We supply liquid scintillation counting laboratories and need a 20 mL glass vial with a screw cap. A technician adds sample and cocktail, closes and shakes the vial, then lowers it into a counter that reads the light through its side.

1. Volume is 5 million sets a year. Aim for 0.12 US dollars a set, packed.
2. It holds a 20 mL fill with the liquid below the shoulder.
3. Racks and counter wells take 28 mm across and 61 mm high, capped. The cap must be narrower than the body.
4. The side is clear, even and unobstructed all round from 5 to 40 mm above the base. The glass must add little to the background count.
5. Neck and cap each fit other suppliers' 22-400 ware:
   - Neck: thread crest 21.64 mm, wall 19.51 mm, rim to shoulder 9.4 mm, opening at least 12.27 mm, flat rim at least 1.27 mm wide. The thread starts 0.56 to 1.19 mm under the rim and runs 1 to 1.25 turns.
   - Cap: thread root 22.20 mm, crest 20.07 mm.
   - Both: one right-hand start, pitch 3.175 mm, rounded profile with 24 degree flanks. Thread diameters within 0.25 mm.
6. Contents are water, ethanol and toluene cocktails. A closed toluene fill loses under 1% in 30 days at 20 °C.
7. Caps are closed at 1.2 N m, at most 1.6. After a day they open at 0.7 N m or less.
8. Nothing drops out of the cap when it is taken off.
9. Capped vials are kept from -20 to 60 °C. Bare vials may be washed and autoclaved at 121 °C; used caps are thrown away.
10. An empty capped vial weighs at most 20 g, for hand-carried trays.
11. It stands on a flat bench without rocking, and the cap has room for a handwritten number.

---

**Twenty millilitres inside a 28 mm well**

The well and the neck standard fix most of the outside, so I start with what is left for liquid. I take a 27.5 mm body, which leaves 0.25 mm a side in the well. The glass stands 58.5 mm high and the rest of the 61 mm goes to the liner and the cap's roof. With 9.4 mm of neck, the shoulder meets the neck at 49.1 mm and slopes down at 25 degrees.

The wall thickness then decides both volume and mass. One route is to blow the vial in a mould, with a wall of about 2 mm. Even at the full 28 mm diameter that leaves a 24 mm bore, and some 42 mm of straight height holds only 19 mL. The set would also weigh about 24 g. The other route is to form it from drawn tube with a 1.2 mm wall. The bore is 25.1 mm, and 43 mm of straight height gives 495 mm² x 43 mm = 21 mL. Tube also brings the even, seamless wall that the counter needs. I choose tube, worked on a flame lathe: shoulder and neck are tooled hot, the thread is formed on the soft neck, the base is closed, and the vial is annealed.

The glass is borosilicate 3.3. Soda-lime is cheaper, but it expands nearly three times as much and is a poorer risk in an autoclave. Potassium in the glass would count as background, so the tube order needs a potassium limit.

Flame work wants every corner round: 2.2 mm at the heel, 4.5 mm at the shoulder, 0.8 mm at the foot of the neck. A flat base formed this way could sag in the middle and rock. I raise the middle by 0.5 mm, so the vial stands on a flat ring between about 20.5 and 23 mm across. The side stays bare, with no flats or graduations. That costs the second hand some grip, but anything there would bend the light.

**A neck that others' caps must fit**

The standard gives the thread's diameters and pitch. I make one turn at full depth and let each end curve into the wall on a 6 mm radius. About 36 degrees of each run-out stands proud, so the visible thread is 1.2 turns. Its upper flank meets the wall 1.1 mm under the rim, and the root radius reaches about 0.1 mm higher.

The opening could be as small as 12.27 mm, but pipette tips go in more easily through a wide one. I take 15.6 mm, which leaves a rim 1.95 mm wide. The fire-polished edges take 0.3 mm each, so the flat land is 1.35 mm.

**What seals against toluene**

The threads cannot seal: they have 0.28 mm of radial play. A plain plastic cap with a moulded sealing ring would be the cheapest closure, but toluene swells polypropylene and its vapour passes through. I want metal facing the liquid, so the barrier is a disc of annealed aluminium 1050-O foil, 0.05 mm thick.

Foil needs something behind it that presses it into the small waves of a fire-polished rim. A solid polyethylene disc is too stiff. At a modulus near 200 MPa, 2 MPa squeezes it by 1%, which is 0.01 mm on a 1 mm disc. Closed-cell polyethylene foam of 400 kg/m³ should give about 0.3 mm of its 1 mm, still to be tested, and that is the travel I design for. At 3.175 mm a turn, this takes 34 degrees of tightening after the foil first touches.

**Where 1.6 N m goes**

With friction of 0.25 at thread and rim, each newton on the liner costs about 5.6 N mm of torque: 3.4 at the thread, 2.2 at the rim. Closing at 1.2 N m gives about 210 N, and 1.6 N m gives about 290 N. The rim covers 108 mm², so the foam sees 2 MPa normally and 2.7 MPa at most. The lead angle is about 2.8 degrees, far below the friction angle, so the cap needs no latch.

The cap is polypropylene. Its skirt is thinnest at the thread root near the top, about 1.17 mm between ribs. There, 290 N over 86 mm² is 3.4 MPa in direct tension. The thread pulls inboard of the wall, and with that bending I estimate about 15 MPa, against a yield near 33 MPa at room temperature. The roof is 1.45 mm thick under a writing panel 20 mm across and 0.1 mm deep.

The liner has to be the only stop. When tight, the skirt's mouth is 1.6 mm from the shoulder, face to face. The nearest hard contact is the top of the glass thread under the cap's inner ledge, another 0.55 mm of travel away.

**Keeping the liner in without glue**

Polypropylene takes adhesive badly, and 0.12 dollars a set leaves little for another gluing step after foil and foam are bonded. I make the liner 20.5 mm across, push it into a 20.05 mm well, and put a 19.9 mm bead below it. A disc that comes out 0.2 mm small is still 0.25 mm tight in a nominal well. The foil wrinkles at its edge as it goes in, but that edge lies outside the rim's flat land.

The bead has to suit the mould. Pulling the core straight off the thread would stretch the crests by 2.13 / 20.07, or 11%, and could damage them, so the core unscrews. Its nose, which forms the well, is 20.05 mm and just passes the 20.07 mm crests. It leaves the bead over a 30 degree ramp at 0.8% stretch. The thread runs on into the ledge, so nothing traps the core at the top. The outside has 0.6 degrees of draft, and 72 ribs about 0.3 mm high run along the pull. The gate is at the roof's centre, so plastic flows evenly down the skirt.

The discs are plain so that they can be cut from strip: foam on a steel-rule die, foil in a blanking die. The foil's burr faces the foam, away from the glass.

**Putting it together**

No part is bought finished; tube, resin, foam and foil come in as stock. The vial is formed, annealed and gauged at thread, rim and height. Foil is bonded to foam, the liner is pushed into the cap foil outward until it sits behind the bead, and the cap is screwed on.

**Check against the brief**

The smaller bore and the moved ledge under 5 are not yet in the model that follows, which also still lists the foil as half-hard 1050-H14 and must be corrected to the annealed grade. The bore, the ledge, the costing, the buyer's answer under 7 and the sums and tests still open below hold up release; the foil's listing only has to be right before foil is ordered.

1. Cost: not costed. Drawn tube, one moulding, plain discs and a liner held in the cap without glue serve it.
2. Fill: met, 21 mL below the shoulder.
3. Envelope: width met, 27.5 mm across; the cap is 25.3 mm. Height not yet shown: 60.8 mm when tight, at nominal sizes. The height margin is only 0.2 mm, and a cap left 23 degrees loose uses it up. So does foam that gives 0.1 mm instead of 0.3 mm. The spread of glass, cap and liner has still to be summed, and the glass shortened if it exceeds the margin. Glass height needs gauging.
4. Viewing band: met; the wall is straight inside and out from 2.4 to 44 mm. Background: to be tested on each tube supply.
5. 22-400 fit: met at nominal sizes, but the flat rim is missed on the smallest neck wall. With all diameters at their worst limits, the threads still overlap by 0.53 mm a side and clear by 0.03 mm. The bead clears the neck by 0.2 mm a side, less than the thread's play, so an off-centre cap touches there first. On the widest neck this falls to 0.07 mm, so I hold the bead's diameter within 0.1 mm, closer than the thread's. At its smallest it still clears that neck by (19.8 - 19.76) / 2 = 0.02 mm a side. On the smallest neck wall the flat land drops to 1.23 mm, just short, so the bore must come down to 15.2 mm. Even 0.2 mm oversize, that leaves (19.26 - 15.4) / 2 - 0.6 = 1.33 mm. At nominal size the liner then bears on 117 mm² of rim, which lowers the foam's pressure by about 8%. How foil and foam give way over that wider rim has still to be worked out. On another supplier's neck whose thread starts only 0.56 mm down, the 0.55 mm of spare travel under the cap's ledge is all but gone. At 1.6 N m the foam gives further, so the ledge could land before the liner is fully pressed. The ledge must sit nearer the foil, by an amount to be worked out together with the bead, and sealing there is then to be tested. My own thread start is only 0.09 mm short of its 1.19 mm limit, so it must rise if forming varies by more.
6. Toluene loss: to be tested.
7. Torque: missed at the upper closing limit. The stress estimate allows 1.6 N m at room temperature, to be tested. Once the foam has relaxed, opening should take about half the closing torque, also to be tested. That is 0.6 N m after normal closing, but 0.8 N m after closing at 1.6, which would miss the target. A slip agent in the cap would ease opening but load the skirt and foam harder, so I ask the buyer: may the upper closing limit be 1.3 N m, half of which is 0.65? The opening test must confirm that limit, as the half is only an estimate. Until the buyer answers, the model keeps 1.6 N m. The smooth body is held by friction alone.
8. Liner stays in: to be tested. The disc is 0.45 mm tight in the well, but the bead stands only 0.075 mm a side proud of it. At its largest the bead stands just (20.05 - 20.0) / 2 = 0.025 mm proud, so the test must include such caps.
9. Temperature: to be tested. Polypropylene creeps at 60 °C, so caps will lose some grip in warm storage. It also yields well below 33 MPa there, so the skirt's strength has still to be worked out for that heat. At -20 °C the cap shrinks by about 0.1 mm across, which could pinch a pair at the tight limits. Autoclaving the bare vial is also to be tested.
10. Mass: met, 17 g.
11. Writing panel: met, 20 mm across. Standing: the raised middle keeps clear of the bench, but the formed ring's flatness is to be gauged for rocking.

design.py (build123d, millimetres) builds the pieces and their assembly, and ends with product, the parts list, where each made piece names the folder of its shop programs. Its other words: bodies: what moves as one, the first standing still; joins: how the copies of a body hold; joints: a tree, each at 0 in the pose drawn; holds_by: the pair that keeps a setting, or hand, or load; flexible: thin and springy; stops: copies that meet at the end of a range; order: each copy with the way it comes from, and how far; show: about six seconds of the product at work; comes_out: pulls right out; bends: pressed aside as the other moves; yearly: how many are made in a year; spec: the ratings, loads, sizes and flows of such a product; lead: screwed in along its way.

FILE: design.py
"""20 mL glass scintillation vial with a foil-lined screw cap."""

import math

from build123d import *


# Vial, formed from tube
BODY_D = 27.5
VIAL_H = 58.5
WALL = 1.2
HEEL_R = 2.2
PUNT_D, PUNT_TOP_D, PUNT_H, PUNT_R = 19, 6, 0.5, 20  # hollow base, on whose ring it stands
SHOULDER_SLOPE = 25
SHOULDER_R = 4.5
SHOULDER_WALL = 1.5  # measured along the axis
NECK_FILLET, THROAT_R = 0.8, 1.5
BORE_D = 15.6
RIM_R = 0.3  # fire-polished, with a flat sealing land between the two edges

# Neck finish GPI 22-400, glass profile: one start, right hand, 8 threads an inch
PITCH = 3.175
NECK_T, NECK_E, NECK_H, NECK_S = 21.64, 19.51, 9.4, 1.1
CREST_R, ROOT_R, FLANK = 0.64, 0.4, 24
THREAD_TURNS = 1  # at full depth; it tapers out beyond both ends
THREAD_START = -45  # degrees from +x
THREAD_FOOT, THREAD_SINK = 0.3, 0.03  # how far the ridge's section, and its root radii, reach into the wall
RUNOUT_R, RUNOUT_ANGLE = 6, 62

# Cap, GPI 22-400
CAP_D = 25.3
CAP_H, CAP_DEPTH = 10.8, 9.25
CAP_T, CAP_E = 22.2, 20.07  # root and crest of its thread, which has the neck's round profile
CAP_THREAD_Z, CAP_RUNOUT_R = 1.7, 2  # the ridge begins behind a plain entry
CAP_THREAD_TURNS = 2.25  # it runs on into the ledge, so that the core can unscrew
MOUTH_R, EDGE_R = 0.6, 0.4
DRAFT = 0.6
BAND_H = 1.2  # plain band at the mouth
RIBS, RIB_R, RIB_H = 72, 0.4, 0.3  # grip
ROOF_CHAMFER = 1
PANEL_D, PANEL_DEPTH = 20, 0.1  # sunk panel to write on
LEDGE_Z = 7.35  # above the thread; it slopes like a flank and leads the liner in
WELL_D, WELL_R = 20.05, 0.3  # the liner's seat, no wider than the crests that the core's nose must pass
BEAD_D, BEAD_R, BEAD_RAMP = 19.9, 0.2, 30  # keeps the liner in; the core leaves over its ramp at 0.8 % stretch

LINER_D = 20.5  # tight in the well and caught behind the bead
BACKING_T = 1
FOIL_T = 0.05
SQUEEZE = 0.3  # of the foam when the cap is tight

# Degrees of unscrewing from tight
THREAD_TURN = 450  # until the threads part
CLEAR_TURN = 1440  # until the cap, rising at the same lead, is clear of the neck

SHOULDER_Z = VIAL_H - NECK_H
BACKING_Z = CAP_DEPTH - BACKING_T
FOIL_Z = BACKING_Z - FOIL_T
TIGHT_Z = VIAL_H - FOIL_Z - SQUEEZE  # the cap's mouth on the closed vial


def tan(degrees):
    return math.tan(math.radians(degrees))


def section(corners):
    """A half section in the XZ plane, from corners (r, z) or (r, z, radius)."""
    with BuildSketch(Plane.XZ) as sketch:
        Polygon(*[corner[:2] for corner in corners], align=None)
        for r, z, radius in (corner for corner in corners if len(corner) == 3):
            fillet(sketch.vertices().sort_by_distance((r, z, 0))[0], radius)
    return sketch.sketch


def shoulder_z(r):
    return SHOULDER_Z - (r - NECK_E / 2) * tan(SHOULDER_SLOPE)


def vial_base(z):
    return [(0, z + PUNT_H), (PUNT_TOP_D / 2, z + PUNT_H, PUNT_R), (PUNT_D / 2, z, PUNT_R)]


def vial_outside():
    """From the middle of the base to the rim."""
    body, neck = BODY_D / 2, NECK_E / 2
    return vial_base(0) + [
        (body, 0, HEEL_R),
        (body, shoulder_z(body), SHOULDER_R),
        (neck, SHOULDER_Z, NECK_FILLET),
        (neck, VIAL_H, RIM_R),
    ]


def vial_inside():
    """From the middle of the floor to the rim."""
    room, bore = BODY_D / 2 - WALL, BORE_D / 2
    return vial_base(WALL) + [
        (room, WALL, WALL),
        (room, shoulder_z(room) - SHOULDER_WALL, SHOULDER_R - WALL),
        (bore, shoulder_z(bore) - SHOULDER_WALL, THROAT_R),
        (bore, VIAL_H, RIM_R),
    ]


def half_width(depth):
    """Of a thread's ridge between its straight flanks, so far under its crest."""
    return (depth - CREST_R + CREST_R / math.sin(math.radians(FLANK))) * tan(FLANK)


def thread(wall, crest, turns, runout_r, both_ends):
    """A round right-hand ridge between two radii that rises from +x at z = 0; its start, or both ends, curve into the wall."""
    out = math.copysign(1, crest - wall)
    apex = crest + out * half_width(0) / tan(FLANK)
    foot, root = wall - out * THREAD_FOOT, wall - out * THREAD_SINK
    half = half_width(abs(crest - root))
    flank = [(foot, half + ROOT_R), (root, half + ROOT_R), (root, half, ROOT_R)]
    tooth = section([(r, -z, *radius) for r, z, *radius in flank] + [(apex, 0, CREST_R)] + flank[::-1]).face()
    count = math.ceil(turns)  # in lengths of one turn at most
    length = sweep(tooth, Edge.make_helix(PITCH, PITCH * turns / count, wall), is_frenet=True)
    places = [Location((0, 0, PITCH * turns * k / count), (0, 0, 360 * turns * k / count)) for k in range(count + 1)]
    ridge = [place * length for place in places[:-1]]
    for end, way in [(places[0], -1), (places[-1], 1)] if both_ends else [(places[0], -1)]:
        pivot = Axis((wall - out * runout_r, 0, 0), (0, 0, way * out))
        ridge.append(end * revolve(tooth, pivot, RUNOUT_ANGLE))
    return ridge


NECK_THREAD_Z = VIAL_H - NECK_S - half_width((NECK_T - NECK_E) / 2) - THREAD_TURNS * PITCH
# When tight, the cap's ridge bears up under the neck's: this high in the cap where the neck's begins
BEARING_Z = NECK_THREAD_Z - TIGHT_Z - 2 * half_width((NECK_T - CAP_E) / 4)
CAP_THREAD_START = THREAD_START + 360 * (CAP_THREAD_Z - BEARING_Z) / PITCH


def make_vial():
    wall = section(vial_outside() + vial_inside()[::-1])
    ridge = thread(NECK_E / 2, NECK_T / 2, THREAD_TURNS, RUNOUT_R, both_ends=True)
    with BuildPart() as vial:
        revolve(wall, Axis.Z)
        with Locations(Location((0, 0, NECK_THREAD_Z), (0, 0, THREAD_START))):
            add(ridge)
    return vial.part


def cap_shell():
    """The cap with its thread plain at the root; mouth on z = 0, roof upward."""
    rim, taper = CAP_D / 2, tan(DRAFT)
    band = rim - BAND_H * taper
    skirt = band - RIB_H
    eaves_z = CAP_H - ROOF_CHAMFER
    eaves = skirt - (eaves_z - BAND_H) * taper
    wall = section([
        (0, CAP_H - PANEL_DEPTH),
        (PANEL_D / 2 - PANEL_DEPTH, CAP_H - PANEL_DEPTH),
        (PANEL_D / 2, CAP_H),
        (eaves - ROOF_CHAMFER, CAP_H, EDGE_R),
        (eaves, eaves_z),
        (skirt, BAND_H),
        (band, BAND_H),
        (rim, 0),
        (CAP_T / 2, 0, MOUTH_R),
        (CAP_T / 2, LEDGE_Z, EDGE_R),
        (BEAD_D / 2, LEDGE_Z + (CAP_T - BEAD_D) / 2 * tan(FLANK), BEAD_R),
        (BEAD_D / 2, FOIL_Z - (WELL_D - BEAD_D) / 2 / tan(BEAD_RAMP), BEAD_R),
        (WELL_D / 2, FOIL_Z),
        (WELL_D / 2, CAP_DEPTH, WELL_R),
        (0, CAP_DEPTH),
    ])
    rib_h = eaves_z - BAND_H - RIB_R
    with BuildPart() as rib:
        with Locations((0, 0, BAND_H)):
            Cone(RIB_R, RIB_R - rib_h * taper, rib_h, align=(Align.CENTER, Align.CENTER, Align.MIN))
        fillet(rib.edges().sort_by(Axis.Z)[-1], RIB_R / 2)
    with BuildPart() as shell:
        revolve(wall, Axis.Z)
        with PolarLocations(band - RIB_R - taper, RIBS):
            add(rib.part)
    return shell.part


def make_cap():
    shell = cap_shell()
    ridge = thread(CAP_T / 2, CAP_E / 2, CAP_THREAD_TURNS, CAP_RUNOUT_R, both_ends=False)
    with BuildPart() as cap:
        add(shell)
        with Locations(Location((0, 0, CAP_THREAD_Z), (0, 0, CAP_THREAD_START))):
            add(ridge)
    return cap.part


def liner_disc(thickness):
    with BuildPart() as disc:
        with BuildSketch():
            Circle(LINER_D / 2)
        extrude(amount=thickness)
    return disc.part


def make_liner_backing():
    return liner_disc(BACKING_T)


def make_liner_foil():
    return liner_disc(FOIL_T)


if __name__ == "__main__":
    tight = Pos(Z=TIGHT_Z)
    assembly = Compound(children=[
        Location() * make_vial(),  # Vial-1
        tight * make_cap(),  # Cap-1
        tight * Pos(Z=BACKING_Z) * make_liner_backing(),  # Liner backing-1
        tight * Pos(Z=FOIL_Z) * make_liner_foil(),  # Liner foil-1
    ])

SEATED = 360 * SQUEEZE / PITCH  # the angle at which the foil meets the rim
GRIP = [CAP_D / 2, 0, TIGHT_Z + CAP_H / 2]
SEAL = [["Cap-1", "Vial-1"], ["Liner foil-1", "Vial-1"], ["Liner backing-1", "Vial-1"]]

product = {
    "name": "20 mL glass scintillation vial with foil-lined cap",
    "yearly": 5_000_000,
    "pieces": {
        "Vial": {"folder": "vial", "material": "borosilicate glass 3.3", "finish": "clear"},
        "Cap": {"folder": "cap", "material": "PP", "finish": "#d6d6cd plastic"},
        # Polyethylene liner foam of 400 kg/m3; the shop has one name for all foams
        "Liner backing": {"folder": "liner_backing", "material": "foam", "finish": "white foam"},
        "Liner foil": {"folder": "liner_foil", "material": "aluminium 1050-H14", "finish": "aluminium", "flexible": True},
    },
    "bodies": {"vial": ["Vial-1"], "cap": ["Cap-1", "Liner backing-1", "Liner foil-1"]},
    "joins": [
        ["Liner foil-1", "Liner backing-1", "glue"],
        ["Liner backing-1", "Cap-1", "press"],
    ],
    "joints": [
        # One start, right hand; it locks itself at its lead angle of 2.8 degrees, and ends on the liner
        {"name": "twist", "type": "screw", "on": "vial", "moves": "cap", "pitch": PITCH, "comes_out": True,
         "at": [0, 0, VIAL_H], "axis": [0, 0, 1], "range": [0, CLEAR_TURN], "holds_by": ["Liner backing-1", "Vial-1"]},
    ],
    "stops": [{"joint": "twist", "at": 0, "between": ["Liner foil-1", "Vial-1"]}],
    "bends": [["Liner foil-1", "Vial-1"], ["Liner backing-1", "Vial-1"]],  # the rim dents the foil and squeezes the foam
    "order": [
        {"put": ["Vial-1"]},
        {"group": "lined cap", "steps": [
            {"put": ["Cap-1"]},
            {"group": "liner", "steps": [
                {"put": ["Liner backing-1"]},
                {"put": ["Liner foil-1"], "from": [0, 0, -1], "travel": 5},
            ]},
            {"put": ["@liner"], "from": [0, 0, -1], "travel": 12},
        ]},
        {"put": ["@lined cap"], "from": [0, 0, 1], "travel": 12, "lead": PITCH, "at": [0, 0, VIAL_H]},
    ],
    "show": [
        {"move": {"twist": THREAD_TURN}, "seconds": 1.6},
        {"move": {"twist": CLEAR_TURN}, "seconds": 1.4},
        {"move": {"twist": THREAD_TURN}, "seconds": 1.4},
        {"move": {"twist": 0}, "seconds": 1.6},
    ],
    "spec": {
        "size": [BODY_D, BODY_D, TIGHT_Z + CAP_H],
        "grams": 17,
        "mates": [["Vial-1", "22-400 neck"], ["Cap-1", "22-400 cap"]],
        "wetted": ["Vial-1", "Liner foil-1"],
        "meets": ["water", "ethanol", "toluene"],
        "range_c": [-20, 60],
        "loads": [{"joint": "twist", "newton_metres": 1.6}],  # the most that the closure is tightened to
        "acts": [
            {"act": "lift", "mate": "counter rack", "grip": "Vial-1", "at": [BODY_D / 2, 0, 35],
             "by": [], "curve": [[0, 0.16], [60, 0.16]], "source": "worked"},
            # 1200 N mm presses the liner on the rim with some 210 N; after a day it opens at half that torque
            {"act": "screw cap off", "joint": "twist", "from": 0, "to": THREAD_TURN, "grip": "Cap-1", "at": GRIP,
             "hold": "Vial-1", "by": SEAL, "curve": [[0, 600], [SEATED, 15], [THREAD_TURN, 10]], "source": "closure torque tables"},
            {"act": "take cap away", "joint": "twist", "from": THREAD_TURN, "to": CLEAR_TURN, "grip": "Cap-1", "at": GRIP,
             "hold": "Vial-1", "by": [], "curve": [[THREAD_TURN, 0.05], [CLEAR_TURN, 0.05]], "source": "worked"},
            {"act": "screw cap on", "joint": "twist", "from": THREAD_TURN, "to": 0, "grip": "Cap-1", "at": GRIP,
             "hold": "Vial-1", "by": SEAL, "curve": [[THREAD_TURN, 10], [SEATED, 15], [0, 1200]], "source": "closure torque tables"},
        ],
    },
}
